We keep getting asked by small warehouses and assembly shops for something that carries totes between stations, so nobody pushes a trolley all day. They can't pay for a navigating robot. I want a low, flat tape-following AGV: it runs along the 30 mm magnetic tape they already have on the floor, forwards and backwards without turning round, with 50 kg on a plain deck. Deck no higher than 180 mm, footprint within 500 x 500 mm, under 20 kg so it can be lifted out of the way. Their aisles are 1 m wide, and it must be able to turn on the spot in one. At least 1 m/s, stopping within 25 mm of the mark, and 38 hours on a charge. Most of that is waiting, so count on 8 W on average.

Floors are concrete with joints up to 2 mm high or low, and here and there a 5% ramp that it crosses but doesn't park on. People walk in the same aisles. It has to stop by itself before it reaches someone's leg, stop on touch as well, and have a stop button you can get at even when it's backed against a rack. No single broken wire may disable stopping. The battery should come out without taking the vehicle apart, and setup is done from a phone.

We'd build about 300 a year, and I'd like parts plus labour under 1,600 euros each. We're a sheet-metal and machining shop. There's no money for press dies, and two people do all the assembly.

**Design reasoning**

**What the floor and the load ask for**

I take 19 kg for the vehicle, so 69 kg loaded. On a 5% ramp with 2% rolling loss that needs 69 × 9.81 × 0.07 = 47 N. Full speed, an empty vehicle on a 2 mm joint and a load dumped on one corner are the other cases. For the corner case I use 600 N on one wheel: the whole 490 N payload plus its share of the vehicle, rounded up.

The obvious layout is two drive wheels at mid-length and a castor in each corner. It turns in the smallest circle, but six wheels share an uneven floor, and the battery has to lie lengthwise and come out through an end, where the bumper and tape sensor are. A single steered drive wheel needs a steering motor as well. I put two drive wheels at the front, 280 mm apart, steered by their speed difference, and two castors at the rear. The 280 mm battery then lies across the vehicle behind the drives and slides out of the right wall (left and right are as seen from the front). Turning about the drive axle, the farthest bumper corner is 210 mm aside and 324 mm back, a radius of 386 mm. The swept circle is 772 mm, which fits the aisle.

**Driving in 160 mm of height**

Each wheel needs 47 / 2 × 0.07 = 1.6 N m on the ramp. Geared motors would have to share the 230 mm between the tyres with the wheel arms and drive boards. A brushless hub motor sits inside the 140 × 50 tyre instead. It is rated 3 N m, 7 N m peak, so the pair gives 86 N lasting and 200 N peak. At 153 rpm it runs 1.12 m/s.

I buy the stator, winding and magnets and make the wheel round them. A turned steel ring carries the magnets inside and the vulcanised tyre outside. Two turned aluminium covers hold the 6003 bearings. The axle is fixed, of C45, and hollow, so the three phase wires and the Hall lead leave through it. At the arm's face, 40 mm from the tyre's middle, 600 N gives 24 N m. The 16.96 mm shank with its 10 mm bore has a modulus of 421 mm³, so 57 MPa.

**Keeping the driven wheels on the ground**

With four rigid wheels, a 2 mm joint can lift a driven one. So each drive wheel hangs on a milled 6061 arm, 80 mm from its pivot, with a spring on the arm's nose at 114 mm.

One spring can't do the job. Payload centred, each drive wheel gains 490 × 150 / 258 / 2 = 142 N. The coil spring that suits the empty vehicle is about 5.8 N/mm, or 11.8 N/mm at the wheel. Loaded, it would sink 12 mm, and the tape sensor is only 14 mm off the floor. A spring stiff enough for the load would have almost no travel when empty. So I use two stages. The coil carries the empty vehicle, compressed 4.6 mm; a wheel dropping 2 mm uses 2.9 mm of that. After 1.5 mm of rise at the nose a rubber ring inside the coil joins in. I estimate 2.5 mm of sink at the wheel and about 11 mm left under the front sensor. The stops allow 2.7 mm down and 4 mm up.

Both arms turn on one steel shaft, which keeps the wheel axes parallel and lets the two overhung wheels balance each other across it. The price is bending: 600 N × 55 mm = 33 N m on the 11.95 mm journal (168 mm³) is 197 MPa, so the shaft is 42CrMo4. The journal's shoulder is drawn sharp and adds a notch: it needs a radius, and its fatigue is still to be worked out. The same moment over bushes 22 mm apart puts 1.5 kN on each plastic bush, about 16 MPa.

**A box without press tools**

A drawn cover needs a die that 300 a year won't repay, so the body is laser-cut and folded. The shell is 1.5 mm DC01 with welded corners; the base is one flat 2.5 mm S235 plate. Ten M4 screws from below join them.

The thin deck rests on four rubber pads, two on the caps over the springs and two on supports beside the castors. Two folded hat sections bridge them. With the full load at the middle of one: 490 × 248 / 4 = 30 N m, over a 12 mm lever into a 40 × 1.5 flange, 42 MPa. The castors are bought, with polyurethane wheels and rated for 70 kg each, on folded 3 mm seats. The bumper rail and its rubber strip are sawn from extruded lengths, and the small grommets and end caps are moulded.

**Stopping**

A certified safety scanner would take most or all of the cost target. Each end gets four ordinary M18 photoelectric switches set to 0.65 m, normally closed, so a dead one reads as an obstacle. The bumper's nose stands 25 mm ahead of them, so stopping from 1.12 m/s in the 0.625 m left takes 1.0 m/s², or 69 N on 69 kg. Relays short the motor windings to do it, also whenever power is lost. I estimate 0.47 m loaded and 0.61 m at worst.

The beams are 122 mm up and miss a fork or a board. A small range sensor behind the window at each end sees those and slows the vehicle to 0.13 m/s. That matters because a bumper can't stop it from full speed: in 12 mm of rubber that would be 52 m/s². From creep I estimate 9 mm of run-on, which the rubber can take if a test bears it out.

Each emergency stop and each bumper has two separate contacts or wires. One drops the drives' relay, the other pulls the brake line, and neither passes through firmware. One stop button is in the rear wall on the left, the other in the right wall near the front, so one can be reached with the vehicle against a rack. Both are sunk in wells and stand 7 mm proud, which keeps the rear one behind the bumper's nose.

**Wiring, assembly and service**

The controller and two drive boards stand on the base. Each end wall has a board that gathers its sensors, lights, button and bumper into one loom. The motor leads loop with slack for the arm. The controller's radio module talks to the phone.

The base is welded up and gets its castors first. The two assemblers then build the hubs, and join them with the arms and shaft into one drive axle, which drops into the base on two dowels. Springs and caps follow, folded guards go over the wheels, then come the tape sensors, boards and their leads. The shell is fitted out upside down, held 75 mm above the base to plug in its leads, lowered and screwed. The battery comes out behind a hatch with four screws.

**Check against the brief**

- Payload 50 kg: met with the load near the middle. Wholly over one castor, it puts more than 50 kg on it, too much for a 40 kg castor with a rubber wheel, so each is rated for 70 kg, the payload plus the 20 kg allowed. But running backwards, the castor's wheel swings 23 mm nearer the front than such a load, which then takes 490 × 23 / 212 = 53 N off the drive wheels. Of the 110 N or so that they carry empty, 57 N is left, too little to grip for the 69 N of a full stop. The deck has to be marked for the load's middle. Bush wear, which would show as wheel camber, is to be tested.
- Deck height: met, 160 mm. Footprint: met, 437 × 432 mm over the stop button and bumpers.
- Mass: about 18.9 kg by the model's volumes against 20 kg, to be weighed; missed once the brakes, scanners and larger battery are in. A 380 Wh battery alone adds 2.7 × 380 / 309 − 2.7 = 0.6 kg, and the 0.5 kg then left won't carry two scanners and two brakes. The shell and what is welded to it have to be of aluminium: 2 mm of it instead of 1.5 mm steel takes about 2 kg off the shell's 4 kg.
- Turning in a 1 m aisle: met, 772 mm.
- Speed: 1.12 m/s at the motors' rated speed, both ways; to be tested loaded.
- Tape: a sensor at each end follows it both ways; how well they read the 30 mm tape from 11 to 14 mm up is to be tested.
- Stopping within 25 mm: to be tested. One Hall count is 440 / 90 = 4.9 mm of travel.
- Running time: missed once the scanners and brakes are in or the pack ages, to be tested new. 22.4 V × 13.8 Ah = 309 Wh gives 38.6 hours at the stated 8 W, which covers 38 hours only with a new pack run flat, and leaves 0.1 W for scanners and brakes. To last until it is worn to 80%, it has to start at 8 × 38 / 0.8 = 380 Wh, or 17 Ah, plus what the scanners and brakes draw. Two scanners left on, at about 5 W each, would make it 18 × 38 / 0.8 = 855 Wh, about 7.5 kg of battery instead of 2.7 kg, and break the 20 kg, so they have to be off while it waits. At full speed and load I expect about 30 W, so about 10 hours.
- 2 mm joints: met by the wheel travel when empty. Loaded, only about 1.5 mm of rise is left, so a high joint lifts the vehicle a little; grip to be tested.
- 5% ramp: torque met, 1.6 of 3 N m. There is no holding brake, so after an emergency stop or with power off it creeps down the ramp. Each drive wheel has to get a spring-applied brake that closes on any stop or loss of power: with the load over one wheel, holding takes up to 70 × 9.81 × 0.05 × 0.07 = 2.4 N m there, stopping down the ramp more, still to be worked out.
- Stopping before a leg: missed between two beams, at the sides, backwards with the load over a castor, and down the ramp, where it creeps on; otherwise to be tested on the flat. The beams are up to 132 mm apart, so a thin leg can stand between two, and nothing watches the sides when it turns on the spot. The sensors are not safety-rated, and slowing for low objects relies on firmware. Safety-rated scanners at two opposite corners have to take over from the beams and cover the sides; room for them has to be found. A risk assessment is still due.
- Stop on touch: at the ends from creep only, to be tested; missed at the sides, which have no bumper. Contact strips have to go there, clear of the hatch. The scanners have to bring it down to creep first for a leg; a fork or a board can lie below their plane, and is still left to the range sensors and firmware. Stop button within reach: met.
- Broken wire: met for the stop circuit, since an open stop wire stops it. A broken motor phase weakens that wheel's braking, and a worst stop of 0.61 m in 0.625 m has no room for that: the wheel brakes have to be sized to stop it without the motors, and that is to be tested.
- Battery: met, though the hatch needs a hex key. Phone: the radio and its antenna are in, but the setup app is still to be written.
- Cost: not costed. Folded sheet, bought castors and ordinary sensors serve it. Two scanners break it: can the buyer go above 1,600 euros?

**Open points**

None of this is in the model yet, and the brakes, scanners, side strips and battery add mass to be weighed. The larger battery outgrows its hoop, and a brake finds only 40 − 25 = 15 mm between tyre and arm, so space for both is still to be made.

- Holds up release: wheel brakes, scanners, and the larger battery, since scanners and brakes draw on it; the aluminium shell, which has to make up for their mass; the side strips; the radius at the shaft's shoulder, with its fatigue worked out; the setup app; and the deck's mark for the load.

design.py (build123d, millimetres) builds the pieces and their assembly, and ends with product, the parts list, where each made piece names the folder of its shop programs. Its other words: bodies: what moves as one, the first standing still; joins: how the copies of a body hold; joints: a tree, each at 0 in the pose drawn; lifted: off the floor for this move; stops: copies that meet at the end of a range; rolls: how it runs on the floor; springs: their two ends; cables: drawn only; order: each copy with the way it comes from, and how far; show: about six seconds of the product at work; along: threaded on before the wire is fixed; bends: pressed aside as the other moves; carries: the load of its use; yearly: how many are made in a year; spec: the ratings, loads, sizes and flows of such a product; drives: what moves each axis; tools: tool points with their payload. Part 1 of 3:

FILE: design.py
import math

from build123d import *

# Tape-guided AGV for 50 kg: two sprung hub motors at the front (-y), two castors at the rear.

# Shell
WIDTH, LENGTH, DECK_Z, SKIRT_Z = 430, 370, 160, 33
SHELL_T, SHELL_R, CORNER_GAP = 1.5, 1, 0.2
RETURN_W = 18  # flange under each side wall
SHELL_SCREWS = [(x, y) for x in (-205, 205) for y in (-160, 32, 160)]
TIE_X, TIE_W, TIE_H, TIE_FOOT, TIE_T, TIE_HOLE_AT = (-91, 91), 22, 26, 20, 2, 12  # brackets from the end walls to the base plate
TIE_SCREWS = [(x, way * (LENGTH / 2 - SHELL_T - TIE_HOLE_AT)) for way in (-1, 1) for x in TIE_X]
# The rear wall repeats the front one's sensors, lights and window
EYE_X, EYE_Z, EYE_HOLE = (-192, -60, 60, 192), 122, 18.5
LIGHT_X, LIGHT_Z, LIGHT_L, LIGHT_H = (-126, 126), 122.5, 80, 15
WINDOW_W, WINDOW_H, WINDOW_TOP = 34, 90, 144
PANE_T, PANE_LAP = 2, 4
PANEL_HOLE = 22.3  # IEC 60947-5-1, 22 mm
FRONT_BUTTON = (192, 76)
REAR_BUTTON = (-62, 80)  # as seen from behind
# Two emergency stops at opposite corners, each sunk in a well: in the rear wall (as seen from behind), and in the right wall (y, z)
REAR_STOP, SIDE_STOP = (103, 85), (-80, 122)
WELL_W, WELL_H, WELL_DEEP, WELL_FLANGE = 61, 46, 14, 12
SWITCH_AT, FUSE_AT, CHARGE_FUSE_AT, CHARGE_AT = (-96, 93), (-128, 93), (-160, 93), (-192, 93)  # as seen from behind
STOP_HOLE, SWITCH_HOLE, FUSE_HOLE, CHARGE_HOLE = 16.2, 23, 12.5, 16.4
STOP_NOTCH, SWITCH_NOTCH = (1.7, 9.8), (2.2, 12.6)  # width and reach of the key notches, the stop's to IEC 60947-5-1
FUSE_FLATS, CHARGE_FLATS, KEY_PLAY = (5.5,), (-7.6, 7.6), 0.15  # flats that keep the fuse holders and the GX16 socket from turning
CHARGE_PINS = [(3.8 * math.cos(math.radians(a)), 3.8 * math.sin(math.radians(a))) for a in (30, 150, 270)]  # GX16: plus, minus, pilot
SOUND_AT, SOUND_SLOT, SOUND_PITCH, SOUND_SLOTS = (173, 88), (46, 4), 7, 5  # slots in the rear wall that let the sounder out
CLINCH = {3: (4.2, 6.3, 1.5), 4: (5.4, 7.9, 2), 5: (6.4, 8.7, 2)}  # hole, body, height
CLEAR = {3: 3.4, 4: 4.5, 5: 5.5, 6: 6.6, 8: 8.4}
RIB_X, RIB_L, RIB_W, RIB_H, RIB_FOOT, RIB_T = 79, 320, 40, 12, 12, 1.5  # hat sections under the deck
PAD_D, PAD_T = 20, 3
PROP_Z = DECK_Z - SHELL_T - RIB_H - PAD_T

# Bumper
BUMPER_Z, BUMPER_L, BUMPER_H, BUMPER_OUT = 47, 412, 17, 30
RAIL_DEEP, RAIL_BACK, RAIL_WALL, RAIL_MOUTH, RAIL_SINK = 9, 4, 1.5, 11, 9.4
STRIP_H, STRIP_WALL, STRIP_SIDE, STRIP_PLAY, STRIP_GROOVE = 16, 2, 1.2, 0.3, 1.2
STRIP_FLOOR, STRIP_RIB, STRIP_GAP = 1.5, 3, 0.5  # under the ribbon; the rib that presses it, and its dead travel
CLIP_X, CLIP_W, CLIP_LEG, CLIP_T = (-115, 115), 11, 9, 1
CAP_T, CAP_PEG = 4, 6
CAP_CHANNEL_L, CAP_CHANNEL_W, CAP_CHANNEL_DEEP, BUMPER_LEAD_X = 9.5, 8.8, 2.7, BUMPER_L / 2 + 1.5  # the ribbon ends in the caps, and its flat lead leaves through one
GROMMET_HOLE, GROMMET_WALL, GROMMET_LIP = (7, 13), 1, 1.5  # its bore passes the lead's JST PH plug
RIBBON_L, RIBBON_W, RIBBON_T, RIBBON_PLAY, RIBBON_LIP = 417, 8, 3, 0.2, 1
RIBBON_AT = RAIL_BACK + STRIP_FLOOR

# Base plate and what is welded to it
BASE_T, BASE_INSET = 2.5, 2
BASE_Z = SKIRT_Z - BASE_T
SLOT_W, SLOT_L, SLOT_R = 70, 126, 10
CASTOR_X, CASTOR_Y, CASTOR_HOLE = 142, 127, 100
SEAT_W, SEAT_L, SEAT_T, SEAT_R, SEAT_TAB, SEAT_TAB_Y, TAB_PLAY = 108, 70, 3, 3, 10, 27, 0.3
SUPPORT_Y, SUPPORT_W, SUPPORT_FLANGE, SUPPORT_T = 106, 28, 26, 3
BATTERY_L, BATTERY_W, BATTERY_H, BATTERY_X, BATTERY_Y, BATTERY_Z = 280, 80, 80, -83, 32, 43
CRADLE_W, CRADLE_L, CRADLE_STOP_W, CRADLE_STOP_H = 76, 275, 50, 25  # its welds lie between its legs and the hoop's
CRADLE_WINDOW, CRADLE_WINDOW_X = (100, 50), (70, 205)
HOOP_W, HOOP_L, HOOP_PLAY = 82, 271, 1.5  # it guides the battery all the way in
HOOP_WINDOW_X, HOOP_WINDOW_L, HOOP_WINDOW_W, HOOP_WINDOW_Z = (77, 197), 98, 58, 51
KEY_Y, KEY_W, KEY_DEEP, KEY_GROOVE = -20, 10, 5, (18, 6.5)  # a tab at the hoop's mouth, and the battery's groove for it
GRIP_W, GRIP_H, GRIP_Z, GRIP_DEEP, GRIP_LIP = 56, 22, 81, 22, (4, 10)  # the battery's finger pocket, and the lip that the fingers hook behind
HOOP_Y, HOOP_H = HOOP_W / 2 + SHELL_T, BATTERY_Z + BATTERY_H + HOOP_PLAY + SHELL_T - SKIRT_Z
DOOR_W, DOOR_H, DOOR_Z, DOOR_LAP = 86, 86, 84, 15  # battery opening in the right wall
BAY_W, BAY_H = 34, 39  # the opening's upper rear corner is widened, so that the plug and its leads lie beside the battery's way
DOOR_SCREWS = [(BAY_W / 2 + u, v) for u in (-68, 68) for v in (-32, 32)]
FOAM_W, FOAM_H, FOAM_Z, FOAM_T = 72, 42, 68, 25  # the battery squeezes it to 18
PLUG_Y, PLUG_Z = 10, 108

# Guards that keep spray in and leads out: round each drive wheel, from the middle of its slot, and between the left castor and the controller
GUARD_T, GUARD_OUT, GUARD_IN, GUARD_FRONT, GUARD_REAR, GUARD_H, GUARD_SLOPE = 1, 37, 33, 61, 75, 118, 29
GUARD_CHEEK_Z, GUARD_NOTCH, GUARD_FOOT, GUARD_SCREWS = 57, 11, 15, [(45, -40), (45, 55)]
CASTOR_GUARD_Y = 52.5

# Tape sensors
TAPE_W, TAPE_D, TAPE_H, TAPE_Z, TAPE_PLAY = 120, 20, 40, 14, 2
TAPE_BACKS = (160, 145)  # from the middle of the vehicle to each sensor's back: front, rear
TAPE_SCREW_X, TAPE_SCREW_Z, TAPE_ADJUST = (-40, 40), 47, 6
BRACKET_W, BRACKET_H, BRACKET_FOOT, BRACKET_T = 100, 26, 20, 2
BRACKET_SCREWS = [(-25, 13), (25, 13)]

# Running gear
WHEEL_X, WHEEL_Y, TYRE_D, TYRE_W, TYRE_CROWN = 140, -108, 140, 50, 9
AXLE_Z = TYRE_D / 2
ARM_X, ARM_W, ARM_H, ARM_REACH, ARM_POST, ARM_L = 85, 30, 28, 80, 114, 130
ARM_SLOPE_AT, ARM_NOSE_H, ARM_POCKET_D, ARM_FLOOR, ARM_POST_HOLE = 88, 16, 26, -4, 13
ARM_LIGHTEN_D, ARM_LIGHTEN_AT, ARM_SET_SCREWS = 16, (28, 52), (-6, 6)
PIVOT_Y = WHEEL_Y + ARM_REACH
POST_Y = PIVOT_Y - ARM_POST
BUSH_BORE, BUSH_OD, BUSH_L, BUSH_FLANGE, BUSH_T, END_PLAY = 12, 14, 9, 20, 1, 0.25
LUG_X = ARM_X + ARM_W / 2 + BUSH_T + END_PLAY
LUG_T, LUG_R, LUG_W, LUG_FOOT, LUG_SCREWS = 3, 3, 30, 28, [(-17, -7.5), (-17, 7.5)]
LUG_BORE, DOWEL_D, DOWEL_X, DOWEL_HOLE, DOWEL_SLOT = 8, 4, -9, 4.2, 1.5  # both reamed H7 in the lug; the dowels square the axle on the base plate
SHAFT_D, JOURNAL_D, SHANK_D, SHAFT_STUD, SHAFT_HOLD, WASHER_T = 15, 11.95, 7.96, 16.5, 5, 1.6
SHAFT_SHOULDER = ARM_X - ARM_W / 2 - BUSH_T - END_PLAY
# The coil spring alone carries the empty vehicle, so its wheels can drop; the rubber ring inside the spring takes the payload
SPRING_WIRE, SPRING_D, SPRING_COILS, SPRING_FREE, SPRING_FITTED = 2.5, 25, 6, 46.6, 42
POST_D, POST_L, POST_TAP, POST_DRILL = 10, 76, 15, 19
SLEEVE_D, SLEEVE_L = 16, 19  # rebound stop
BUMP_D, BUMP_BORE, BUMP_L, BUMP_GAP, BUMP_SQUEEZE = 18, 12, 24, 1.5, 4.7  # NBR of 70 Shore A
NOSE_L = SPRING_FITTED - BUMP_GAP - BUMP_L
SPIGOT_D, SPIGOT_L, COLLAR_D, COLLAR_T, CAP_SOCKET, CAP_COUNTERBORE = 19, 7, 28, 4, 10.1, 11  # spring cap
SPRING_Z = AXLE_Z + ARM_FLOOR
SPRING_TOP = SPRING_Z + SPRING_FITTED
CAP_SCREW_Z = SKIRT_Z + POST_L + 20
ARM_SWING = round(math.degrees(math.atan((BUMP_GAP + BUMP_SQUEEZE) / (ARM_POST + BUMP_D / 2))), 1)
ARM_DROOP = round(math.degrees(math.atan((AXLE_Z - ARM_H / 2 - SKIRT_Z - SLEEVE_L) / (ARM_POST + SLEEVE_D / 2))), 1)

# Hub motor: z runs outward from the tyre's middle, x points up
RING_D, RING_BORE, RING_W, RING_LEDGE_D, RING_LEDGE_W = 114, 100, 36, 98, 2
HUB_PCD, HUB_SCREWS, HUB_TAP, HUB_DRILL = 107, 6, 7, 9.5
STACK, STATOR_D, STATOR_BORE, TEETH, POLES, MAGNET_T = 16, 93, 56, 27, 30, 3
COIL_IN, COIL_OUT, COIL_END = 32, 43, 2.5
# The Hall latches stand in notches of the slot openings and face the magnets; three slots are 240 electrical degrees
HALL_ANGLES = [3 * k * 360 / TEETH for k in (-1, 0, 1)]
HALL_BODY, HALL_R, HALL_SUNK, HALL_NOTCH, HALL_PITCH = (1.5, 4, 3), 45.6, 0.5, 4.2, 1.27  # TO-92S
HALL_POST_D, HALL_POST_H, HALL_POST_L, HALL_POST_R, HALL_POST_ANGLE = 6, 3.5, 6.5, 27.5, 42
HALL_Z = -STACK / 2 - HALL_POST_H
HALL_HOLES = [(HALL_POST_R * math.cos(math.radians(a)), HALL_POST_R * math.sin(math.radians(a))) for a in (-HALL_POST_ANGLE, HALL_POST_ANGLE)]
BEARING_D, BEARING_OD, BEARING_W, BEARING_Z, BEARING_FLOAT = 17, 35, 10, 12, 0.2  # 6003-2RS
COVER_D, COVER_T, COVER_SPIGOT, COVER_BOSS, COVER_LIP, COVER_RELIEF = 115, 3, 2, 44, 2, 30
SPACER_D, SPACER_BORE, SPACER_GAP = 22, 17.2, 0.5
CARRIER_SEAT, CARRIER_T, CARRIER_FLANGE, CARRIER_HOLE, CARRIER_PCD = 20, 10, 60, 10, 38
AXLE_COLLAR, AXLE_SHANK, AXLE_BORE, AXLE_STUD, AXLE_FLAT, AXLE_FLAT_L = 22, 16.96, 10, 11, 7.3, 20
AXLE_SLOT_W, AXLE_SLOT_Z, AXLE_SLOT_FLOOR, AXLE_BORE_END = 8, (-11, -1), 2, -1
LINER_WALL, LINER_LIP, LINER_FLANGE = 1, 0.9, 0.7  # the slot's grommet: its wall, how far it stands into the axle's bore, and its flange
PHASE_D, HALL_LEAD_D = 1.9, 3.6
GRIP_D, GRIP_L, GRIP_HEAD, GRIP_HEAD_T = 10.5, 10, 13, 2  # the lead grommet as moulded: the axle's bore squeezes it on to the leads
GRIP_PHASES, GRIP_HALL = [(2.9 * math.cos(math.radians(a)), 2.9 * math.sin(math.radians(a))) for a in (-62, 0, 62)], (-2, 0)
HUB_FACE = BEARING_Z + BEARING_W
ARM_OUT, ARM_IN = ARM_X + ARM_W / 2 - WHEEL_X, ARM_X - ARM_W / 2 - WHEEL_X
AXLE_END = ARM_IN - AXLE_STUD
PILOT_PLAY, GLUE_PLAY, KNURL_GRIP = 0.04, 0.08, 0.06
# The turning outer rings are bonded in G7 seats; on the g6 journals the axle nut clamps one inner ring, and the other floats
BEARING_SEAT, BEARING_JOURNAL = BEARING_OD + 0.03, BEARING_D - 0.01

# Swivel castor 50 x 20, plate 60 x 60
CASTOR_D, CASTOR_W, CASTOR_H, CASTOR_PLATE, CASTOR_PITCH, CASTOR_TRAIL = 50, 20, 70, 60, 48, 23
CASTOR_T, CASTOR_HUB, CASTOR_AXLE, CASTOR_RACE, CASTOR_RACE_H = 2, 25, 6, 40, 8

# Boards, with their screws and sockets
PCB_T, PCB_HOLE, STANDOFF_L, WELD_FOOT = 1.6, 3.2, 10, 13
PCB_Z = BASE_Z + STANDOFF_L
CONTROL_SIZE, CONTROL_AT = (104, 80), (-140, 32)
CONTROL_HOLES = [(x, y) for x in (-47, 47) for y in (-35, 35)]
CONTROL_SOCKETS = {"supply": (31, 32), "left power": (21, -33), "right power": (35, -33), "left drive": (2, -35), "right drive": (2, -27), "front loom": (-28, -35),
                   "rear loom": (-28, 35), "front tape": (-47, -18), "rear tape": (-47, 18), "rear stop": (2, 35), "side stop": (-47.5, 0), "pilot": (-9, 35), "aerial": (-24, 6)}
DRIVE_SIZE, DRIVE_MIDDLE, DRIVE_AT = (56, 106), (0, -8), [(-30, -82), (30, -82)]
DRIVE_HOLES = [(x, y) for x in (-23, 23) for y in (-40, 40)]
DRIVE_SOCKETS = {"phases": (0, -39), "power": (-10, 39), "control": (8, 40), "hall": (23, 22)}
END_SIZE, END_Z, END_STUD = (72, 60), 115, 18
END_HOLES = [(x, y) for x in (-31, 31) for y in (-25, 8)]
LASER_Y, LASER_SIZE, LASER_HOLES, LASER_EYE = 4, (21, 35, 13), [(0, -13), (0, 13)], (10, 7)
END_SOCKETS = {"loom": (0, -17), "light a": (-31, 22), "light b": (31, 22), "eye a": (-22, -4), "eye b": (22, -4), "button": (-14, 22), "bumper": (-18, -25), "laser": (0, -25)}
LAMP_SIZE, LAMP_Z, LAMP_STUD = (84, 36), 130, 8
LAMP_HOLES = [(-15, 12), (15, 12)]
LAMP_SOCKETS = [(-37, 8), (37, 8)]
HALL_IN, HALL_OUT, HALL_SPAN, HALL_PADS = 22.5, 48, 110, 26
CHARGER_SIZE, CHARGER_AT, CHARGER_HOLES = (56, 36), (144, 110), [(-23, 0), (23, 0)]  # the charge board hangs under the deck
CHARGER_SOCKETS = {"inlet": (0, -11), "battery": (4, 11), "pilot": (-13, 12)}
VH_PITCH = 3.96
AERIAL_Z = 72

# Panel parts
EYE_D, EYE_OUT, EYE_IN, EYE_LENS = 18, 6.5, 45, 14.5
EYE_NUT, EYE_NUT_H, EYE_NUT_R = 22, 4, 5
BUTTON_COLLAR, BUTTON_COLLAR_H, BUTTON_CAP, BUTTON_OUT, BUTTON_IN, BUTTON_TRAVEL = 30, 5, 26, 12, 34, 2
BUTTON_DOME, BUTTON_DOME_H = 23, 4
STOP_D, STOP_NECK, STOP_OUT, STOP_IN, STOP_TRAVEL = 16, 9.5, 21, 19.5, 4  # the head stands 7 out of its well: a flat hand trips it, and it stays behind the bumper's rail
STOP_HEAD, STOP_HEAD_H, STOP_COLLAR, STOP_COLLAR_H, STOP_TAB = 30, 12, 20, 4.5, 4.5
SADDLE_BASE, SADDLE_W, SADDLE_H, SADDLE_T = 18, 12, 14, 2  # wire saddle: base, opening, base's thickness

UP = (Align.CENTER, Align.CENTER, Align.MIN)
DOWN = (Align.CENTER, Align.CENTER, Align.MAX)


def rounded(points, plane=Plane.XY):
    """A face through corners (x, y) or (x, y, radius)."""
    if sum(a[0] * b[1] - b[0] * a[1] for a, b in zip(points, points[1:] + points[:1])) < 0:
        points = points[::-1]
    with BuildSketch(plane) as face:
        Polygon(*[p[:2] for p in points], align=None)
        for x, y, radius in [p for p in points if len(p) > 2]:
            fillet(face.vertices().sort_by_distance((x, y, 0))[0], radius)
    return face.sketch


def folded(line, t, r, plane):
    """The section of a sheet t thick that lies to the left of a line with square corners, bent at the inner radius r."""
    ways = [(Vector(b) - Vector(a)).normalized() for a, b in zip(line, line[1:])]
    near, far = [], []
    for point, before, after in zip(line, [ways[0], *ways], [*ways, ways[-1]]):
        turn, way = round(before.cross(after).Z), before + after
        other = Vector(point) + Vector(-way.Y, way.X) * (t if turn else t / 2)
        near.append((*point, r + t * (turn > 0)) if turn else point)
        far.append((other.X, other.Y, r + t * (turn < 0)) if turn else (other.X, other.Y))
    return rounded(near + far[::-1], plane)


def turned(profile):
    """The half section of a round piece, from corners (diameter, z)."""
    return rounded([(d / 2, z) for d, z in profile], Plane.XZ)


def wall_plane(end):
    """The outside of the front (0) or rear (1) wall, with z outward and y up from the floor."""
    way = 1 - 2 * end
    return Plane((0, -way * LENGTH / 2, 0), x_dir=(way, 0, 0), z_dir=(0, -way, 0))


def stop_planes():
    """The outside of the wall at the middle of each emergency stop's well."""
    rear = wall_plane(1)
    return [rear.shift_origin(rear.from_local_coords((*REAR_STOP, 0))), Plane((WIDTH / 2, *SIDE_STOP), x_dir=(0, 1, 0), z_dir=(1, 0, 0))]


def window_outline(lap, plane):
    with BuildSketch(plane) as outline:
        centre = WINDOW_TOP - WINDOW_H + WINDOW_W / 2
        with Locations((0, centre)):
            Circle(WINDOW_W / 2 + lap)
            Rectangle(WINDOW_W + 2 * lap, WINDOW_TOP + lap - centre, align=(Align.CENTER, Align.MIN))
        fillet(outline.vertices().group_by(Axis.Y)[-1], 0.5 + lap)
    return outline.sketch


def keyed_hole(d, notch=None, flats=()):
    """A panel hole with a notch (width, reach) at its top, or with flats at these distances from its middle."""
    with BuildSketch() as hole:
        Circle(d / 2)
        if notch:
            Rectangle(*notch, align=(Align.CENTER, Align.MIN))
        for x in flats:
            with Locations((x + math.copysign(d / 2, x), 0)):
                Rectangle(d, d, mode=Mode.SUBTRACT)
    return hole.sketch


# Body


def make_shell():
    x, y, bend = WIDTH / 2, LENGTH / 2, SHELL_R + SHELL_T
    button, fuse = keyed_hole(PANEL_HOLE), keyed_hole(FUSE_HOLE, flats=FUSE_FLATS)
    controls = ([(FRONT_BUTTON, button)],
                [(REAR_BUTTON, button), (SWITCH_AT, keyed_hole(SWITCH_HOLE, SWITCH_NOTCH)),
                 (FUSE_AT, fuse), (CHARGE_FUSE_AT, fuse), (CHARGE_AT, keyed_hole(CHARGE_HOLE, flats=CHARGE_FLATS))])
    with BuildPart() as shell:
        extrude(folded([(x - RETURN_W, SKIRT_Z), (x, SKIRT_Z), (x, DECK_Z), (-x, DECK_Z), (-x, SKIRT_Z), (RETURN_W - x, SKIRT_Z)], SHELL_T, SHELL_R, Plane.XZ), amount=y - bend, both=True)
        extrude(folded([(y, SKIRT_Z), (y, DECK_Z), (-y, DECK_Z), (-y, SKIRT_Z)], SHELL_T, SHELL_R, Plane.YZ), amount=x - bend, both=True)
        # The end walls lap over the side walls' edges; the corners and bend reliefs are welded shut and ground, and the beads are left out
        with Locations((0, SHELL_T / 2 - y, SKIRT_Z), (0, y - SHELL_T / 2, SKIRT_Z)):
            Box(WIDTH, SHELL_T, DECK_Z - SKIRT_Z - bend, align=UP)
        with Locations((SHELL_T / 2 - x, 0, SKIRT_Z + bend), (x - SHELL_T / 2, 0, SKIRT_Z + bend)):
            Box(SHELL_T, LENGTH - 2 * (SHELL_T + CORNER_GAP), DECK_Z - SKIRT_Z - 2 * bend, align=UP)
        for end in (0, 1):
            with BuildSketch(wall_plane(end)):
                with Locations(*[(u, EYE_Z) for u in EYE_X]):
                    Circle(EYE_HOLE / 2)
                with Locations(*[(u, LIGHT_Z) for u in LIGHT_X]):
                    SlotOverall(LIGHT_L, LIGHT_H)
                with Locations(*[(u, BUMPER_Z) for u in CLIP_X]):
                    Circle(CLINCH[4][0] / 2)
                with Locations((BUMPER_LEAD_X, BUMPER_Z)):
                    RectangleRounded(*GROMMET_HOLE, 2)
                for at, hole in controls[end]:
                    with Locations(at):
                        add(hole)
                if end:
                    with Locations(SOUND_AT):
                        with GridLocations(0, SOUND_PITCH, 1, SOUND_SLOTS):
                            SlotOverall(*SOUND_SLOT)
            extrude(amount=-SHELL_T, mode=Mode.SUBTRACT)
            extrude(window_outline(0, wall_plane(end)), amount=-SHELL_T, mode=Mode.SUBTRACT)
        with BuildSketch(Plane.YZ.shift_origin((0, BATTERY_Y, DOOR_Z)).offset(x)) as door:
            Rectangle(DOOR_W, DOOR_H)
            with Locations((DOOR_W / 2, DOOR_H / 2)):
                Rectangle(BAY_W, BAY_H, align=(Align.MIN, Align.MAX))
            fillet(door.vertices(), 4)
            with Locations(*DOOR_SCREWS):
                Circle(CLINCH[4][0] / 2)
        extrude(amount=-SHELL_T, mode=Mode.SUBTRACT)
        for plane in stop_planes():
            with BuildSketch(plane):
                RectangleRounded(WELL_W - 1, WELL_H - 1, 4)
            extrude(amount=-SHELL_T, mode=Mode.SUBTRACT)
        with BuildSketch(Plane.XY.offset(SKIRT_Z)):
            with Locations(*SHELL_SCREWS):
                Circle(CLINCH[4][0] / 2)
        extrude(amount=SHELL_T, mode=Mode.SUBTRACT)
    return shell.part


def make_deck_stiffener():
    a, b = RIB_W / 2, RIB_W / 2 + RIB_FOOT
    with BuildPart() as rib:
        extrude(folded([(-b, -RIB_T), (-a, -RIB_T), (-a, -RIB_H), (a, -RIB_H), (a, -RIB_T), (b, -RIB_T)], RIB_T, SHELL_R, Plane.XZ), amount=RIB_L / 2, both=True)
    return rib.part


def make_wall_bracket():
    with BuildPart() as bracket:
        extrude(folded([(0, TIE_H), (0, 0), (TIE_FOOT, 0)], TIE_T, TIE_T, Plane.YZ), amount=TIE_W / 2, both=True)
        with Locations((0, TIE_HOLE_AT)):
            Hole(CLINCH[4][0] / 2)
    return bracket.part


def make_stop_well():
    x, y, bend = WELL_W / 2 + SHELL_T, WELL_H / 2 + SHELL_T, SHELL_R + SHELL_T
    back, brim, tip = -SHELL_T, WELL_DEEP - 2 * SHELL_T, WELL_W / 2 + SHELL_T + WELL_FLANGE
    with BuildPart() as well:  # a tray with its floor at z = 0; the flanges of its two short walls lie on the shell
        extrude(folded([(-tip, brim), (-x, brim), (-x, back), (x, back), (x, brim), (tip, brim)], SHELL_T, SHELL_R, Plane.XZ), amount=y - bend, both=True)
        extrude(folded([(-y, brim + SHELL_T - CORNER_GAP), (-y, back), (y, back), (y, brim + SHELL_T - CORNER_GAP)], SHELL_T, SHELL_R, Plane.YZ), amount=x - bend, both=True)
        extrude(keyed_hole(STOP_HOLE, STOP_NOTCH), amount=-SHELL_T, mode=Mode.SUBTRACT)
    return well.part


def make_battery_hatch():
    with BuildPart() as hatch:
        with BuildSketch():
            with Locations((BAY_W / 2, 0)):
                RectangleRounded(DOOR_W + BAY_W + 2 * DOOR_LAP, DOOR_H + DOOR_LAP - 3, 5)
            with Locations(*DOOR_SCREWS):
                Circle(CLEAR[4] / 2, mode=Mode.SUBTRACT)
        extrude(amount=SHELL_T)
    return hatch.part


def make_hatch_pad():
    with BuildPart() as pad:
        with BuildSketch():
            RectangleRounded(FOAM_W, FOAM_H, 4)
        extrude(amount=FOAM_T)
    return pad.part


def make_light_lens():
    with BuildPart() as lens:
        with BuildSketch():
            SlotOverall(LIGHT_L + 2 * PANE_LAP, LIGHT_H + 2 * PANE_LAP)
        extrude(amount=PANE_T)
    return lens.part


def make_laser_window():
    with BuildPart() as window:
        extrude(window_outline(PANE_LAP, Plane.XY), amount=PANE_T)
    return window.part


# Bumper: x is its depth from the clip, y its height, z its length


def mirrored(half):
    return half + [(p[0], -p[1], *p[2:]) for p in half[::-1]]


def rail_section():
    top, lip = BUMPER_H / 2, RAIL_DEEP - RAIL_WALL
    return rounded(mirrored([(0, top, 1), (RAIL_DEEP, top, 0.6), (RAIL_DEEP, RAIL_MOUTH / 2, 0.5), (lip, RAIL_MOUTH / 2, 0.5), (lip, top - RAIL_WALL, 0.4), (RAIL_BACK, top - RAIL_WALL, 0.4)]))


def strip_section():
    top, foot, neck = STRIP_H / 2, BUMPER_H / 2 - RAIL_WALL - STRIP_PLAY, RAIL_MOUTH / 2 - STRIP_PLAY
    heel, lip, root, nose = RAIL_BACK, RAIL_DEEP - RAIL_WALL - STRIP_PLAY, RAIL_DEEP + STRIP_PLAY, BUMPER_OUT
    groove, inside = STRIP_H / 6, nose - STRIP_WALL - STRIP_GROOVE
    outer = rounded(mirrored([(heel, foot, 0.6), (lip, foot, 0.5), (lip, neck), (root, neck), (root, top, 0.5), (nose, top, 2.5),
                              (nose, groove + 1, 1), (nose - STRIP_GROOVE, groove, 0.5), (nose, groove - 1, 1)]))
    # The ribbon switch is slid in under two lips, inside the rail's mouth; the rib presses it, then folds over with the thin sides and cushions the run-on
    slot, under, mouth = RIBBON_W / 2 + RIBBON_PLAY, RIBBON_AT + RIBBON_T + RIBBON_PLAY, RIBBON_W / 2 - RIBBON_LIP
    shoulder, side, rib = root + STRIP_SIDE, top - STRIP_SIDE, STRIP_RIB / 2
    chamber = rounded(mirrored([(RIBBON_AT, slot), (under, slot), (under, mouth), (shoulder, mouth, 0.8), (shoulder, side, 0.5), (inside, side, 1), (inside, rib, 0.5),
                                (RIBBON_AT + RIBBON_T + STRIP_GAP, rib, 1.2)]))
    return outer - chamber


def make_bumper_rail():
    with BuildPart() as rail:
        extrude(rail_section(), amount=BUMPER_L / 2, both=True)
        with Locations(Plane.YZ.offset(RAIL_BACK)):
            with Locations(*[(0, u) for u in CLIP_X]):
                CounterSinkHole(CLEAR[4] / 2, RAIL_SINK / 2, RAIL_BACK, 90)
    return rail.part


def make_bumper_strip():
    with BuildPart() as strip:
        extrude(strip_section(), amount=BUMPER_L / 2, both=True)
    return strip.part


def make_bumper_end_cap():
    top, cell = BUMPER_H / 2, STRIP_H / 2 - STRIP_SIDE - STRIP_RIB / 2
    with BuildPart() as cap:
        extrude(rounded(mirrored([(0, top, 1), (BUMPER_OUT, top, 3)])), amount=CAP_T, taper=1)
        with BuildSketch():  # pegs that enter the front chamber on both sides of its rib
            with Locations((BUMPER_OUT - STRIP_WALL - STRIP_GROOVE - cell / 2, 0)):
                with GridLocations(0, cell + STRIP_RIB, 1, 2):
                    Circle(cell / 2 - RIBBON_PLAY)
        extrude(amount=-CAP_PEG, taper=1)
        chamfer(cap.edges().group_by(Axis.Z)[0], 0.6)
        with BuildSketch():  # channel for the ribbon's end, and for its lead from there to the wall
            RectangleRounded(2 * CAP_CHANNEL_L, CAP_CHANNEL_W, 1)
        extrude(amount=CAP_CHANNEL_DEEP, taper=2, mode=Mode.SUBTRACT)
    return cap.part


def make_bumper_clip():
    top = BUMPER_H / 2 + CLIP_T + 0.2
    with BuildPart() as clip:
        extrude(folded([(CLIP_LEG, top), (-CLIP_T, top), (-CLIP_T, -top), (CLIP_LEG, -top)], CLIP_T, CLIP_T, Plane.XY), amount=CLIP_W / 2, both=True)
        with BuildSketch(Plane.YZ):
            Circle(CLEAR[4] / 2)
        extrude(amount=-CLIP_T, mode=Mode.SUBTRACT)
    return clip.part


def make_ribbon_switch():
    with BuildPart() as ribbon:
        with BuildSketch():
            RectangleRounded(RIBBON_T, RIBBON_W, 0.8, align=(Align.MIN, Align.CENTER))
        extrude(amount=RIBBON_L / 2, both=True)
    return ribbon.part


# Chassis

SIDES = (-1, 1)
LUG_NUTS = [(s * (LUG_X + x), PIVOT_Y + y) for s in SIDES for x, y in LUG_SCREWS]
GUARD_NUTS = [(s * (WHEEL_X + x), WHEEL_Y + y) for s in SIDES for x, y in GUARD_SCREWS]
DOWELS = [(s * (LUG_X + DOWEL_X), PIVOT_Y) for s in SIDES]
BRACKET_NUTS = [(x, way * (back - y)) for way, back in zip(SIDES, TAPE_BACKS) for x, y in BRACKET_SCREWS]
STANDOFFS = [(CONTROL_AT[0] + x, CONTROL_AT[1] + y) for x, y in CONTROL_HOLES] + [(a + x, b + y) for a, b in DRIVE_AT for x, y in DRIVE_HOLES]


def make_base_plate():
    with BuildPart() as plate:
        with BuildSketch():
            RectangleRounded(WIDTH - 2 * BASE_INSET, LENGTH - 2 * BASE_INSET, 2)
            with Locations(*[(s * WHEEL_X, WHEEL_Y) for s in SIDES]):
                RectangleRounded(SLOT_W, SLOT_L, SLOT_R, mode=Mode.SUBTRACT)
            with Locations(*[(s * CASTOR_X, CASTOR_Y) for s in SIDES]):
                Circle(CASTOR_HOLE / 2, mode=Mode.SUBTRACT)
                with GridLocations(SEAT_W - SEAT_T, 2 * SEAT_TAB_Y, 2, 2):
                    Rectangle(SEAT_T + TAB_PLAY, SEAT_TAB + TAB_PLAY, mode=Mode.SUBTRACT)
            with Locations((0, TAPE_PLAY - TAPE_BACKS[0])):
                RectangleRounded(TAPE_W + 2 * TAPE_PLAY, 2 * TAPE_D, 2, align=(Align.CENTER, Align.MAX), mode=Mode.SUBTRACT)
            with Locations((0, TAPE_BACKS[1] + TAPE_D / 2)):
                RectangleRounded(TAPE_W + 2 * TAPE_PLAY, TAPE_D + 2 * TAPE_PLAY, 2, mode=Mode.SUBTRACT)
            with Locations(DOWELS[0]):
                Circle(DOWEL_HOLE / 2, mode=Mode.SUBTRACT)
            with Locations(DOWELS[1]):
                SlotCenterToCenter(DOWEL_SLOT, DOWEL_HOLE, mode=Mode.SUBTRACT)
            for places, d in ((SHELL_SCREWS + TIE_SCREWS, CLEAR[5]), (LUG_NUTS, CLEAR[6]), ([(s * ARM_X, POST_Y) for s in SIDES], CLEAR[6]), (BRACKET_NUTS + GUARD_NUTS, CLINCH[4][0]), (STANDOFFS, CLINCH[3][0])):
                with Locations(*places):
                    Circle(d / 2, mode=Mode.SUBTRACT)
        extrude(amount=BASE_T)
    return plate.part


def make_castor_seat():
    x, top = SEAT_W / 2, CASTOR_H + SEAT_T - SKIRT_Z
    with BuildPart() as seat:
        extrude(folded([(x, 0), (x, top), (-x, top), (-x, 0)], SEAT_T, SEAT_R, Plane.XZ), amount=SEAT_L / 2, both=True)
        with GridLocations(SEAT_W - SEAT_T, 2 * SEAT_TAB_Y, 2, 2):
            Box(SEAT_T, SEAT_TAB, BASE_T - 0.2, align=DOWN)
        with GridLocations(CASTOR_PITCH, CASTOR_PITCH, 2, 2):
            Hole(CLINCH[5][0] / 2)
    return seat.part


def make_deck_support():
    top = PROP_Z - SKIRT_Z
    with BuildPart() as support:
        extrude(folded([(-SUPPORT_FLANGE, 0), (0, 0), (0, top), (-SUPPORT_FLANGE, top)], SUPPORT_T, SUPPORT_T, Plane.XZ), amount=SUPPORT_W / 2, both=True)
    return support.part


def make_battery_cradle():
    y, top = CRADLE_W / 2, BATTERY_Z - SKIRT_Z
    with BuildPart() as cradle:
        extrude(folded([(y, 0), (y, top), (-y, top), (-y, 0)], SHELL_T, SHELL_R, Plane.YZ.offset(3)), amount=CRADLE_L - 3, dir=(1, 0, 0))
        extrude(folded([(-SHELL_T, top + CRADLE_STOP_H), (-SHELL_T, top - SHELL_T), (5, top - SHELL_T)], SHELL_T, SHELL_R, Plane.XZ), amount=CRADLE_STOP_W / 2, both=True)
        with BuildSketch(Plane.XY.offset(top)):
            with Locations(*[(x, 0) for x in CRADLE_WINDOW_X]):
                RectangleRounded(*CRADLE_WINDOW, 10)
        extrude(amount=-SHELL_T, mode=Mode.SUBTRACT)
    return cradle.part


def make_battery_hoop():
    key_x, key_z = HOOP_L + 5, BATTERY_Z + BATTERY_H - KEY_DEEP - SKIRT_Z
    with BuildPart() as hoop:
        extrude(folded([(HOOP_Y, 0), (HOOP_Y, HOOP_H), (-HOOP_Y, HOOP_H), (-HOOP_Y, 0)], SHELL_T, SHELL_R, Plane.YZ.offset(3)), amount=HOOP_L - 3, dir=(1, 0, 0))
        extrude(folded([(key_x, key_z), (key_x, HOOP_H), (HOOP_L - 2, HOOP_H)], SHELL_T, SHELL_R, Plane.XZ.offset(-KEY_Y)), amount=KEY_W / 2, both=True)
        for plane, reach in ((Plane.XY.offset(HOOP_H), SHELL_T), (Plane.XZ.shift_origin((0, 0, HOOP_WINDOW_Z)), HOOP_Y)):
            with BuildSketch(plane):
                with Locations(*[(x, 0) for x in HOOP_WINDOW_X]):
                    RectangleRounded(HOOP_WINDOW_L, HOOP_WINDOW_W, 10)
            extrude(amount=reach, both=True, mode=Mode.SUBTRACT)
    return hoop.part


def make_castor_guard():
    top = CASTOR_H + SEAT_T - SKIRT_Z
    with BuildPart() as guard:
        extrude(folded([(-SEAT_L / 2, top), (-CASTOR_GUARD_Y, top), (-CASTOR_GUARD_Y, 0)], SHELL_T, SHELL_R, Plane.YZ), amount=SEAT_W / 2, both=True)
    return guard.part


def make_right_wheel_guard():
    t, bend, relief = GUARD_T, 2 * GUARD_T, 3 * GUARD_T
    x, front, rear, top = GUARD_OUT, -GUARD_FRONT, GUARD_REAR, GUARD_H
    knee, brow, inner = top - GUARD_SLOPE, front + GUARD_SLOPE, t + CORNER_GAP - GUARD_IN
    slope = Plane((0, (front + brow) / 2, (knee + top) / 2), x_dir=(1, 0, 0), z_dir=(0, -1, -1))
    with BuildPart() as guard:
        # Outer wall and inner cheek
        upper = [(brow + bend * math.tan(math.pi / 8), top - bend), (front, knee - bend * math.sqrt(2))]
        extrude(rounded([(front, bend), (rear - bend, bend), (rear - bend, top - bend), *upper], Plane.YZ.offset(x - t)), amount=t)
        extrude(rounded([(front, GUARD_CHEEK_Z, 5), (rear, GUARD_CHEEK_Z), (rear, top - bend), (brow - bend, top - bend), (front, knee)], Plane.YZ.offset(-GUARD_IN)), amount=t)
        # Roof, which laps over the rear wall's edge
        extrude(folded([(x, top - relief), (x, top), (-GUARD_IN, top), (-GUARD_IN, top - relief)], t, t, Plane.XZ.offset(relief - rear)), amount=rear - brow - relief - bend)
        with Locations((x - bend, rear, top)):
            Box(x + GUARD_IN - 2 * bend, rear - brow - CORNER_GAP, t, align=Align.MAX)
        # Front slope, and rear wall with a notch for the pivot's nut
        extrude(folded([(x, -relief), (x, 0), (inner, 0)], t, t, slope), amount=GUARD_SLOPE / math.sqrt(2) - relief, both=True)
        extrude(folded([(x, rear - relief), (x, rear), (x - relief, rear)], t, t, Plane.XY.offset(relief)), amount=top - 2 * relief)
        extrude(rounded([(x - bend, 0), (x - bend, top - t - CORNER_GAP), (inner, top - t - CORNER_GAP), (inner, GUARD_CHEEK_Z), (inner + GUARD_NOTCH, GUARD_CHEEK_Z, 3), (inner + GUARD_NOTCH, 0)],
                        Plane.XZ.offset(-rear)), amount=t)
        # Foot
        extrude(folded([(x - t, relief), (x - t, 0), (x + GUARD_FOOT, 0)], t, t, Plane.XZ.offset(relief - rear)), amount=rear - front - relief)
        with Locations(*GUARD_SCREWS):
            Hole(CLEAR[4] / 2)
    return guard.part


def make_left_wheel_guard():
    with BuildPart() as guard:
        add(mirror(make_right_wheel_guard(), Plane.YZ, mode=Mode.PRIVATE))
    return guard.part


def make_sensor_bracket():
    with BuildPart() as bracket:
        extrude(folded([(0, BRACKET_H), (0, 0), (BRACKET_FOOT, 0)], BRACKET_T, BRACKET_T, Plane.YZ), amount=BRACKET_W / 2, both=True)
        with Locations(*BRACKET_SCREWS):
            Hole(CLEAR[4] / 2)
        with BuildSketch(Plane.XZ):
            with Locations(*[(x, TAPE_SCREW_Z - SKIRT_Z) for x in TAPE_SCREW_X]):
                SlotCenterToCenter(TAPE_ADJUST, CLEAR[4], rotation=90)
        extrude(amount=-BRACKET_T, mode=Mode.SUBTRACT)
    return bracket.part


# Suspension


def make_pivot_lug():
    eye = AXLE_Z - SKIRT_Z
    with BuildPart() as lug:
        extrude(folded([(LUG_T - LUG_FOOT, 0), (LUG_T, 0), (LUG_T, eye)], LUG_T, LUG_R, Plane.XZ), amount=LUG_W / 2, both=True)
        with Locations(Plane.YZ.shift_origin((0, 0, eye))):
            Cylinder(LUG_W / 2, LUG_T, align=UP)
            Cylinder(LUG_BORE / 2, LUG_T, align=UP, mode=Mode.SUBTRACT)
        with Locations(*LUG_SCREWS):
            Hole(CLINCH[5][0] / 2)
        with Locations((DOWEL_X, 0)):
            Hole(DOWEL_D / 2)
    return lug.part


# One half of the pivot shaft, from its M8 end inward: a plain shank lies in the lug, and the thread runs out under the washer
SHAFT_TIP, SHAFT_THREAD = LUG_X + SHAFT_STUD, LUG_X + LUG_T + 0.2
SHAFT_HALF = [(6.2, SHAFT_TIP), (8, SHAFT_TIP - 0.9), (8, SHAFT_THREAD), (SHANK_D, SHAFT_THREAD), (SHANK_D, LUG_X), (JOURNAL_D - 0.6, LUG_X), (JOURNAL_D, LUG_X - 0.3),
              (JOURNAL_D, SHAFT_SHOULDER), (SHAFT_D - 0.6, SHAFT_SHOULDER), (SHAFT_D, SHAFT_SHOULDER - 0.3)]


def make_pivot_shaft():
    with BuildPart() as shaft:
        revolve(turned([(0, SHAFT_TIP), *SHAFT_HALF, *[(d, -z) for d, z in SHAFT_HALF[::-1]], (0, -SHAFT_TIP)]), Axis.Z)
        with Locations(Plane.YZ):  # for a bar that holds it while the nuts are run on
            Hole(SHAFT_HOLD / 2)
    return shaft.part


def arm_outline():
    """The wheel arm from the side, about its pivot."""
    top = ARM_H / 2
    return rounded([(top, -top, top - 1), (top, top, top - 1), (-ARM_SLOPE_AT, top, 20), (-ARM_L, ARM_NOSE_H - top, 4), (-ARM_L, -top, 3)], Plane.YZ)


ARM_BORES = [(0, BUSH_OD), (-ARM_REACH, BEARING_D)]  # reamed H7
ARM_CHAMFER = 0.5


def make_wheel_arm():
    with BuildPart() as arm:
        extrude(arm_outline(), amount=ARM_W / 2, both=True)
        bores = ARM_BORES + [(-y, ARM_LIGHTEN_D) for y in ARM_LIGHTEN_AT]
        with BuildSketch(Plane.YZ):
            for y, d in bores:
                with Locations((y, 0)):
                    Circle(d / 2)
        extrude(amount=ARM_W / 2, both=True, mode=Mode.SUBTRACT)
        chamfer([e for face in arm.faces().filter_by(Axis.X) for wire in face.inner_wires() for e in wire.edges()], ARM_CHAMFER)
        with Locations((0, -ARM_POST, ARM_FLOOR)):
            Cylinder(ARM_POCKET_D / 2, ARM_H, align=UP, mode=Mode.SUBTRACT)
            Hole(ARM_POST_HOLE / 2)
        with Locations(*[(x, -ARM_REACH, 0) for x in ARM_SET_SCREWS]):
            Cylinder(5 / 2, ARM_H, align=UP, mode=Mode.SUBTRACT)  # M5
    return arm.part


def make_guide_post():
    tip = 2.5 / math.tan(math.radians(59))
    half = [(0, POST_DRILL + tip), (5, POST_DRILL), (5, POST_TAP), (6, POST_TAP), (6, 0), (POST_D - 1, 0), (POST_D, 0.5)]  # M6
    with BuildPart() as post:
        revolve(turned(half + [(d, POST_L - z) for d, z in half[::-1]]), Axis.Z)
    return post.part


# The spring cap, about the spring's top: its outside, then its bore, both from the nose's end
CAP_TOP, CAP_FLOOR, CAP_SEAT = PROP_Z - SPRING_TOP, SKIRT_Z + POST_L - SPRING_TOP, CAP_SCREW_Z - SPRING_TOP
SPRING_CAP_OUT = [(BUMP_D - 0.6, -NOSE_L), (BUMP_D, 0.3 - NOSE_L), (BUMP_D, -SPIGOT_L), (SPIGOT_D, 1 - SPIGOT_L), (SPIGOT_D, 0), (COLLAR_D - 1, 0), (COLLAR_D, 0.5),
                  (COLLAR_D, COLLAR_T), (PAD_D + 2, COLLAR_T + 3), (PAD_D + 2, CAP_TOP - 0.5), (PAD_D + 1, CAP_TOP)]
SPRING_CAP_IN = [(CAP_SOCKET + 1, -NOSE_L), (CAP_SOCKET, 0.5 - NOSE_L), (CAP_SOCKET, CAP_FLOOR), (CLEAR[6], CAP_FLOOR),
                 (CLEAR[6], CAP_SEAT), (CAP_COUNTERBORE, CAP_SEAT), (CAP_COUNTERBORE, CAP_TOP)]


def make_spring_cap():
    with BuildPart() as cap:
        revolve(turned(SPRING_CAP_OUT + SPRING_CAP_IN[::-1]), Axis.Z)
    return cap.part


def tube(d, bore, length):
    with BuildPart() as piece:
        with BuildSketch():
            Circle(d / 2)
            Circle(bore / 2, mode=Mode.SUBTRACT)
        extrude(amount=length)
    return piece.part


def make_wheel_spring():
    return tube(SPRING_D, SPRING_D - 2 * SPRING_WIRE, SPRING_FITTED)


def make_stop_sleeve():
    return tube(SLEEVE_D, POST_D, SLEEVE_L)


def make_bump_ring():
    return tube(BUMP_D, BUMP_BORE, BUMP_L)


# Hub motor

KNURL_END = BEARING_Z - BEARING_FLOAT
AXLE_OUTBOARD = [(BEARING_D - 1, HUB_FACE), (BEARING_JOURNAL, HUB_FACE - 0.5), (BEARING_JOURNAL, KNURL_END), (CARRIER_SEAT - 0.6, KNURL_END),
                 (CARRIER_SEAT + KNURL_GRIP, KNURL_END - 0.6), (CARRIER_SEAT + KNURL_GRIP, 0), (AXLE_COLLAR, 0)]
AXLE_INBOARD = [(14, AXLE_END), (16, AXLE_END + 1), (16, ARM_IN + 0.5), (13.8, ARM_IN + 0.5), (13.8, ARM_IN + 3.5), (16, ARM_IN + 3.5), (AXLE_SHANK, ARM_IN + 4.5),  # M16 x 1.5
                (AXLE_SHANK, -HUB_FACE - 1), (BEARING_JOURNAL, -HUB_FACE - 0.5), (BEARING_JOURNAL, -BEARING_Z), (AXLE_COLLAR, -BEARING_Z)]


def lead_slot(x, grown=0):
    """The slot by which the leads leave the axle's bore, x from its axis."""
    with BuildSketch(Plane.YZ.offset(x)) as slot:
        with Locations((0, sum(AXLE_SLOT_Z) / 2)):
            SlotOverall(AXLE_SLOT_Z[1] - AXLE_SLOT_Z[0] + 2 * grown, AXLE_SLOT_W + 2 * grown, rotation=90)
    return slot.sketch


def make_hub_axle():
    tip = AXLE_BORE / 2 / math.tan(math.radians(59))
    with BuildPart() as axle:
        revolve(turned([(0, HUB_FACE), *AXLE_OUTBOARD, *AXLE_INBOARD[::-1], (AXLE_BORE + 1, AXLE_END), (AXLE_BORE, AXLE_END + 0.5), (AXLE_BORE, AXLE_BORE_END), (0, AXLE_BORE_END + tip)]), Axis.Z)
        with Locations((AXLE_FLAT, 0, ARM_X - WHEEL_X)):  # flat for the set screws
            Box(BEARING_D, BEARING_D, AXLE_FLAT_L, align=(Align.MIN, Align.CENTER, Align.CENTER), mode=Mode.SUBTRACT)
        extrude(lead_slot(AXLE_SLOT_FLOOR), amount=AXLE_COLLAR, mode=Mode.SUBTRACT)
    return axle.part


def make_slot_grommet():
    seat = AXLE_COLLAR / 2
    with BuildPart() as grommet:  # it lines the slot, and ends inside the bore, so that the leads turn on rubber
        extrude(lead_slot(AXLE_SLOT_FLOOR), amount=seat - AXLE_SLOT_FLOOR)
        extrude(lead_slot(seat, LINER_FLANGE), amount=LINER_WALL)
        extrude(lead_slot(0, -LINER_WALL), amount=AXLE_COLLAR, mode=Mode.SUBTRACT)
        Cylinder(AXLE_BORE / 2 - LINER_LIP, 2 * AXLE_COLLAR, align=DOWN, mode=Mode.SUBTRACT)
        fillet(grommet.faces().sort_by(Axis.X)[-1].inner_wires()[0].edges(), LINER_FLANGE)
    return grommet.part

def make_lead_grommet():
    with BuildPart() as grommet:  # each lead has a hole of its own size
        revolve(turned([(0, GRIP_L), (AXLE_BORE - 1, GRIP_L), (GRIP_D, GRIP_L - 1.5), (GRIP_D, 0), (GRIP_HEAD, 0), (GRIP_HEAD, 0.5 - GRIP_HEAD_T), (GRIP_HEAD - 1, -GRIP_HEAD_T), (0, -GRIP_HEAD_T)]), Axis.Z)
        with Locations(*GRIP_PHASES):
            Hole(PHASE_D / 2)
        with Locations(GRIP_HALL):
            Hole(HALL_LEAD_D / 2)
    return grommet.part


SPACER_L = -ARM_OUT - HUB_FACE


def make_axle_spacer():
    with BuildPart() as spacer:
        Cylinder(SPACER_D / 2, SPACER_L, align=UP)
        Hole(SPACER_BORE / 2)
        chamfer(spacer.edges().filter_by(GeomType.CIRCLE), 0.3)
    return spacer.part


CARRIER_OUT = [(STATOR_BORE - 1.2, 0), (STATOR_BORE - GLUE_PLAY, 0.6), (STATOR_BORE - GLUE_PLAY, STACK / 2), (CARRIER_FLANGE, STACK / 2), (CARRIER_FLANGE, CARRIER_T)]
CARRIER_IN = [(CARRIER_SEAT + 1, 0), (CARRIER_SEAT, 0.5), (CARRIER_SEAT, CARRIER_T)]
CARRIER_HOLES = 6


def make_stator_carrier():
    with BuildPart() as carrier:
        revolve(turned(CARRIER_OUT + CARRIER_IN[::-1]), Axis.Z)
        with PolarLocations(CARRIER_PCD / 2, CARRIER_HOLES):
            Hole(CARRIER_HOLE / 2)
    return carrier.part


def make_rotor_ring():
    z, ledge = RING_W / 2, -STACK / 2
    with BuildPart() as ring:
        revolve(turned([(RING_D, -z), (RING_D, z), (RING_BORE + 0.8, z), (RING_BORE, z - 0.4), (RING_BORE, ledge), (RING_LEDGE_D, ledge),
                        (RING_LEDGE_D, ledge - RING_LEDGE_W), (RING_BORE, ledge - RING_LEDGE_W), (RING_BORE, 0.4 - z), (RING_BORE + 0.8, -z)]), Axis.Z)
        for face in (Plane.XY.offset(z), Plane.XY.reverse().offset(z)):
            with Locations(face):
                with PolarLocations(HUB_PCD / 2, HUB_SCREWS):
                    Cylinder(3 / 2, HUB_TAP, align=DOWN, mode=Mode.SUBTRACT)  # M3
                    Cylinder(2.5 / 2, HUB_DRILL, align=DOWN, mode=Mode.SUBTRACT)
    return ring.part


def make_tyre():
    x, z = TYRE_D / 2, TYRE_W / 2
    bore = [(x - TYRE_CROWN, z), (COVER_D / 2 + 1, z), (COVER_D / 2 + 0.5, RING_W / 2), (RING_D / 2, RING_W / 2)]
    with BuildPart() as tyre:
        with BuildSketch(Plane.XZ) as section:
            with BuildLine():
                ThreePointArc((x - TYRE_CROWN, -z), (x, 0), (x - TYRE_CROWN, z))
                Polyline(*mirrored(bore))
            make_face()
            fillet([v for v in section.vertices() if abs(v.X - x + TYRE_CROWN) < 0.01], 2)
        revolve(axis=Axis.Z)
    return tyre.part


# A hub cover's inner side from its boss outward, its outer side from its boss outward, and its bearing seat
COVER_BACK, COVER_FRONT = RING_W / 2 + COVER_T, HUB_FACE + COVER_LIP + 1
COVER_INSIDE = [(COVER_BOSS - 3, BEARING_Z), (COVER_BOSS - 2, BEARING_Z + 0.5), (COVER_BOSS - 2, RING_W / 2 - COVER_SPIGOT), (RING_BORE - 1, RING_W / 2 - COVER_SPIGOT),
                (RING_BORE - PILOT_PLAY, RING_W / 2 - COVER_SPIGOT + 0.5), (RING_BORE - PILOT_PLAY, RING_W / 2), (COVER_D, RING_W / 2)]
COVER_OUTSIDE = [(COVER_BOSS, COVER_FRONT), (COVER_BOSS + 8, COVER_BACK), (COVER_D - 1, COVER_BACK), (COVER_D, COVER_BACK - 0.5)]
COVER_SEAT = [(BEARING_OD + 1, BEARING_Z), (BEARING_SEAT, BEARING_Z + 0.5), (BEARING_SEAT, HUB_FACE), (COVER_RELIEF, HUB_FACE), (COVER_RELIEF, HUB_FACE + 1)]


def hub_cover(opening):
    with BuildPart() as cover:
        revolve(turned([*COVER_INSIDE, *COVER_OUTSIDE[::-1], (opening, COVER_FRONT), (opening, HUB_FACE + 1), *COVER_SEAT[::-1]]), Axis.Z)
        with PolarLocations(HUB_PCD / 2, HUB_SCREWS):
            Hole(CLEAR[3] / 2)
    return cover.part


def make_inner_hub_cover():
    return hub_cover(SPACER_D + 2 * SPACER_GAP)


def make_outer_hub_cover():
    return hub_cover(0)


def make_stator():
    shoe = STATOR_D / 2 - 2.5
    with BuildPart() as stator:
        with BuildSketch():
            Circle(STATOR_D / 2)
            Circle(shoe, mode=Mode.SUBTRACT)
            with PolarLocations(STATOR_D / 2, TEETH):
                Rectangle(8, 2, mode=Mode.SUBTRACT)
            with Locations(*[Rot(0, 0, a) * Pos(HALL_R - (HALL_BODY[0] + GLUE_PLAY) / 2, 0) for a in HALL_ANGLES]):
                Rectangle(4, HALL_NOTCH, align=(Align.MIN, Align.CENTER), mode=Mode.SUBTRACT)
            with PolarLocations(COIL_IN - 2, TEETH, start_angle=180 / TEETH):
                Rectangle(shoe - COIL_IN + 3, 4, align=(Align.MIN, Align.CENTER))
            Circle(COIL_IN - 0.5)
            Circle(STATOR_BORE / 2, mode=Mode.SUBTRACT)
        extrude(amount=STACK / 2, both=True)
        with Locations(*[(x, y, HALL_Z) for x, y in HALL_HOLES]):  # the end insulator's posts for the Hall board
            Cylinder(HALL_POST_D / 2, HALL_POST_L, align=UP)
            Cylinder(3 / 2, HALL_POST_L, align=UP, mode=Mode.SUBTRACT)  # M3
    return stator.part


def make_hall_latch():
    legs = HALL_POST_H + HALL_SUNK
    with BuildPart() as latch:  # its legs are drawn as far as the board
        with Locations((0, 0, legs)):
            Box(*HALL_BODY, align=UP)
        chamfer(latch.edges().filter_by(Axis.Z).group_by(Axis.X)[-1], 0.6)
        with GridLocations(0, HALL_PITCH, 1, 3):
            Box(0.4, 0.45, legs, align=UP)
    return latch.part


def make_winding():
    with BuildPart() as winding:
        with BuildSketch(Plane.YZ.offset(COIL_IN)):
            RectangleRounded(7, STACK + 2 * COIL_END, 2)
            Rectangle(4, STACK, mode=Mode.SUBTRACT)
        coil = extrude(amount=COIL_OUT - COIL_IN, mode=Mode.PRIVATE)
        with PolarLocations(0, TEETH, start_angle=180 / TEETH):
            add(coil)
        with BuildSketch(Plane.XY.offset(-STACK / 2 - COIL_END)):  # the wires that link the coils
            Circle(COIL_IN + 3)
            Circle(COIL_IN - 1, mode=Mode.SUBTRACT)
        extrude(amount=COIL_END - 0.5)
    return winding.part


def make_magnet_ring():
    bore = RING_BORE / 2 - MAGNET_T
    with BuildPart() as ring:
        with BuildSketch():
            Circle((RING_BORE - GLUE_PLAY) / 2)
            Circle(bore, mode=Mode.SUBTRACT)
            with PolarLocations(bore, POLES):
                Rectangle(MAGNET_T, 0.8, mode=Mode.SUBTRACT)
        extrude(amount=STACK / 2, both=True)
    return ring.part


def bearing_ring(d, bore):
    with BuildPart() as ring:
        Cylinder(d / 2, BEARING_W, align=UP)
        Hole(bore / 2)
    return ring.part


def make_bearing_inner():
    return bearing_ring(22.8, BEARING_D)


def make_bearing_outer():
    with BuildPart() as ring:  # with its balls and seals
        revolve(turned([(BEARING_OD, 0), (BEARING_OD, BEARING_W), (29.2, BEARING_W), (29.2, BEARING_W - 0.3), (22.9, BEARING_W - 0.3), (22.9, 0.3), (29.2, 0.3), (29.2, 0)]), Axis.Z)
    return ring.part


# Bare boards


def board(size, holes, middle=(0, 0)):
    with BuildPart() as pcb:
        with BuildSketch():
            with Locations(middle):
                RectangleRounded(*size, 2)
            with Locations(*holes):
                Circle(PCB_HOLE / 2, mode=Mode.SUBTRACT)
        extrude(amount=PCB_T)
    return pcb.part


def make_controller_board():
    return board(CONTROL_SIZE, CONTROL_HOLES)


def make_drive_board():
    return board(DRIVE_SIZE, DRIVE_HOLES, DRIVE_MIDDLE)


def make_charge_board():
    return board(CHARGER_SIZE, CHARGER_HOLES)


END_LASER_HOLES = [(x, y + LASER_Y) for x, y in LASER_HOLES]


def make_end_board():
    return board(END_SIZE, END_HOLES + END_LASER_HOLES)


def make_light_board():
    return board(LAMP_SIZE, LAMP_HOLES)


def make_hall_board():
    with BuildPart() as pcb:
        with BuildSketch():
            Circle(HALL_OUT)
            Circle(HALL_IN, mode=Mode.SUBTRACT)
            reach = 2 * HALL_OUT * math.tan(math.radians(HALL_SPAN / 2))
            Polygon((0, 0), (2 * HALL_OUT, -reach), (2 * HALL_OUT, reach), align=None, mode=Mode.INTERSECT)
            with Locations(*HALL_HOLES):
                Circle(PCB_HOLE / 2, mode=Mode.SUBTRACT)
        extrude(amount=PCB_T)
    return pcb.part


# Bought units


def make_castor_plate():
    floor = 2 * CASTOR_T + CASTOR_RACE_H
    with BuildPart() as plate:
        with BuildSketch():
            RectangleRounded(CASTOR_PLATE, CASTOR_PLATE, 5)
            with GridLocations(CASTOR_PITCH, CASTOR_PITCH, 2, 2):
                Circle(3.1, mode=Mode.SUBTRACT)
        extrude(amount=-CASTOR_T)
        # Upper ball race, and the king pin riveted under the fork
        revolve(turned([(0, -1), (28.8, -1), (28.8, -CASTOR_T), (36.8, -5.6), (8, -5.6), (8, -floor - 0.2), (11.6, -floor - 0.2), (7.2, -floor - 2), (0, -floor - 2)]), Axis.Z)
    return plate.part
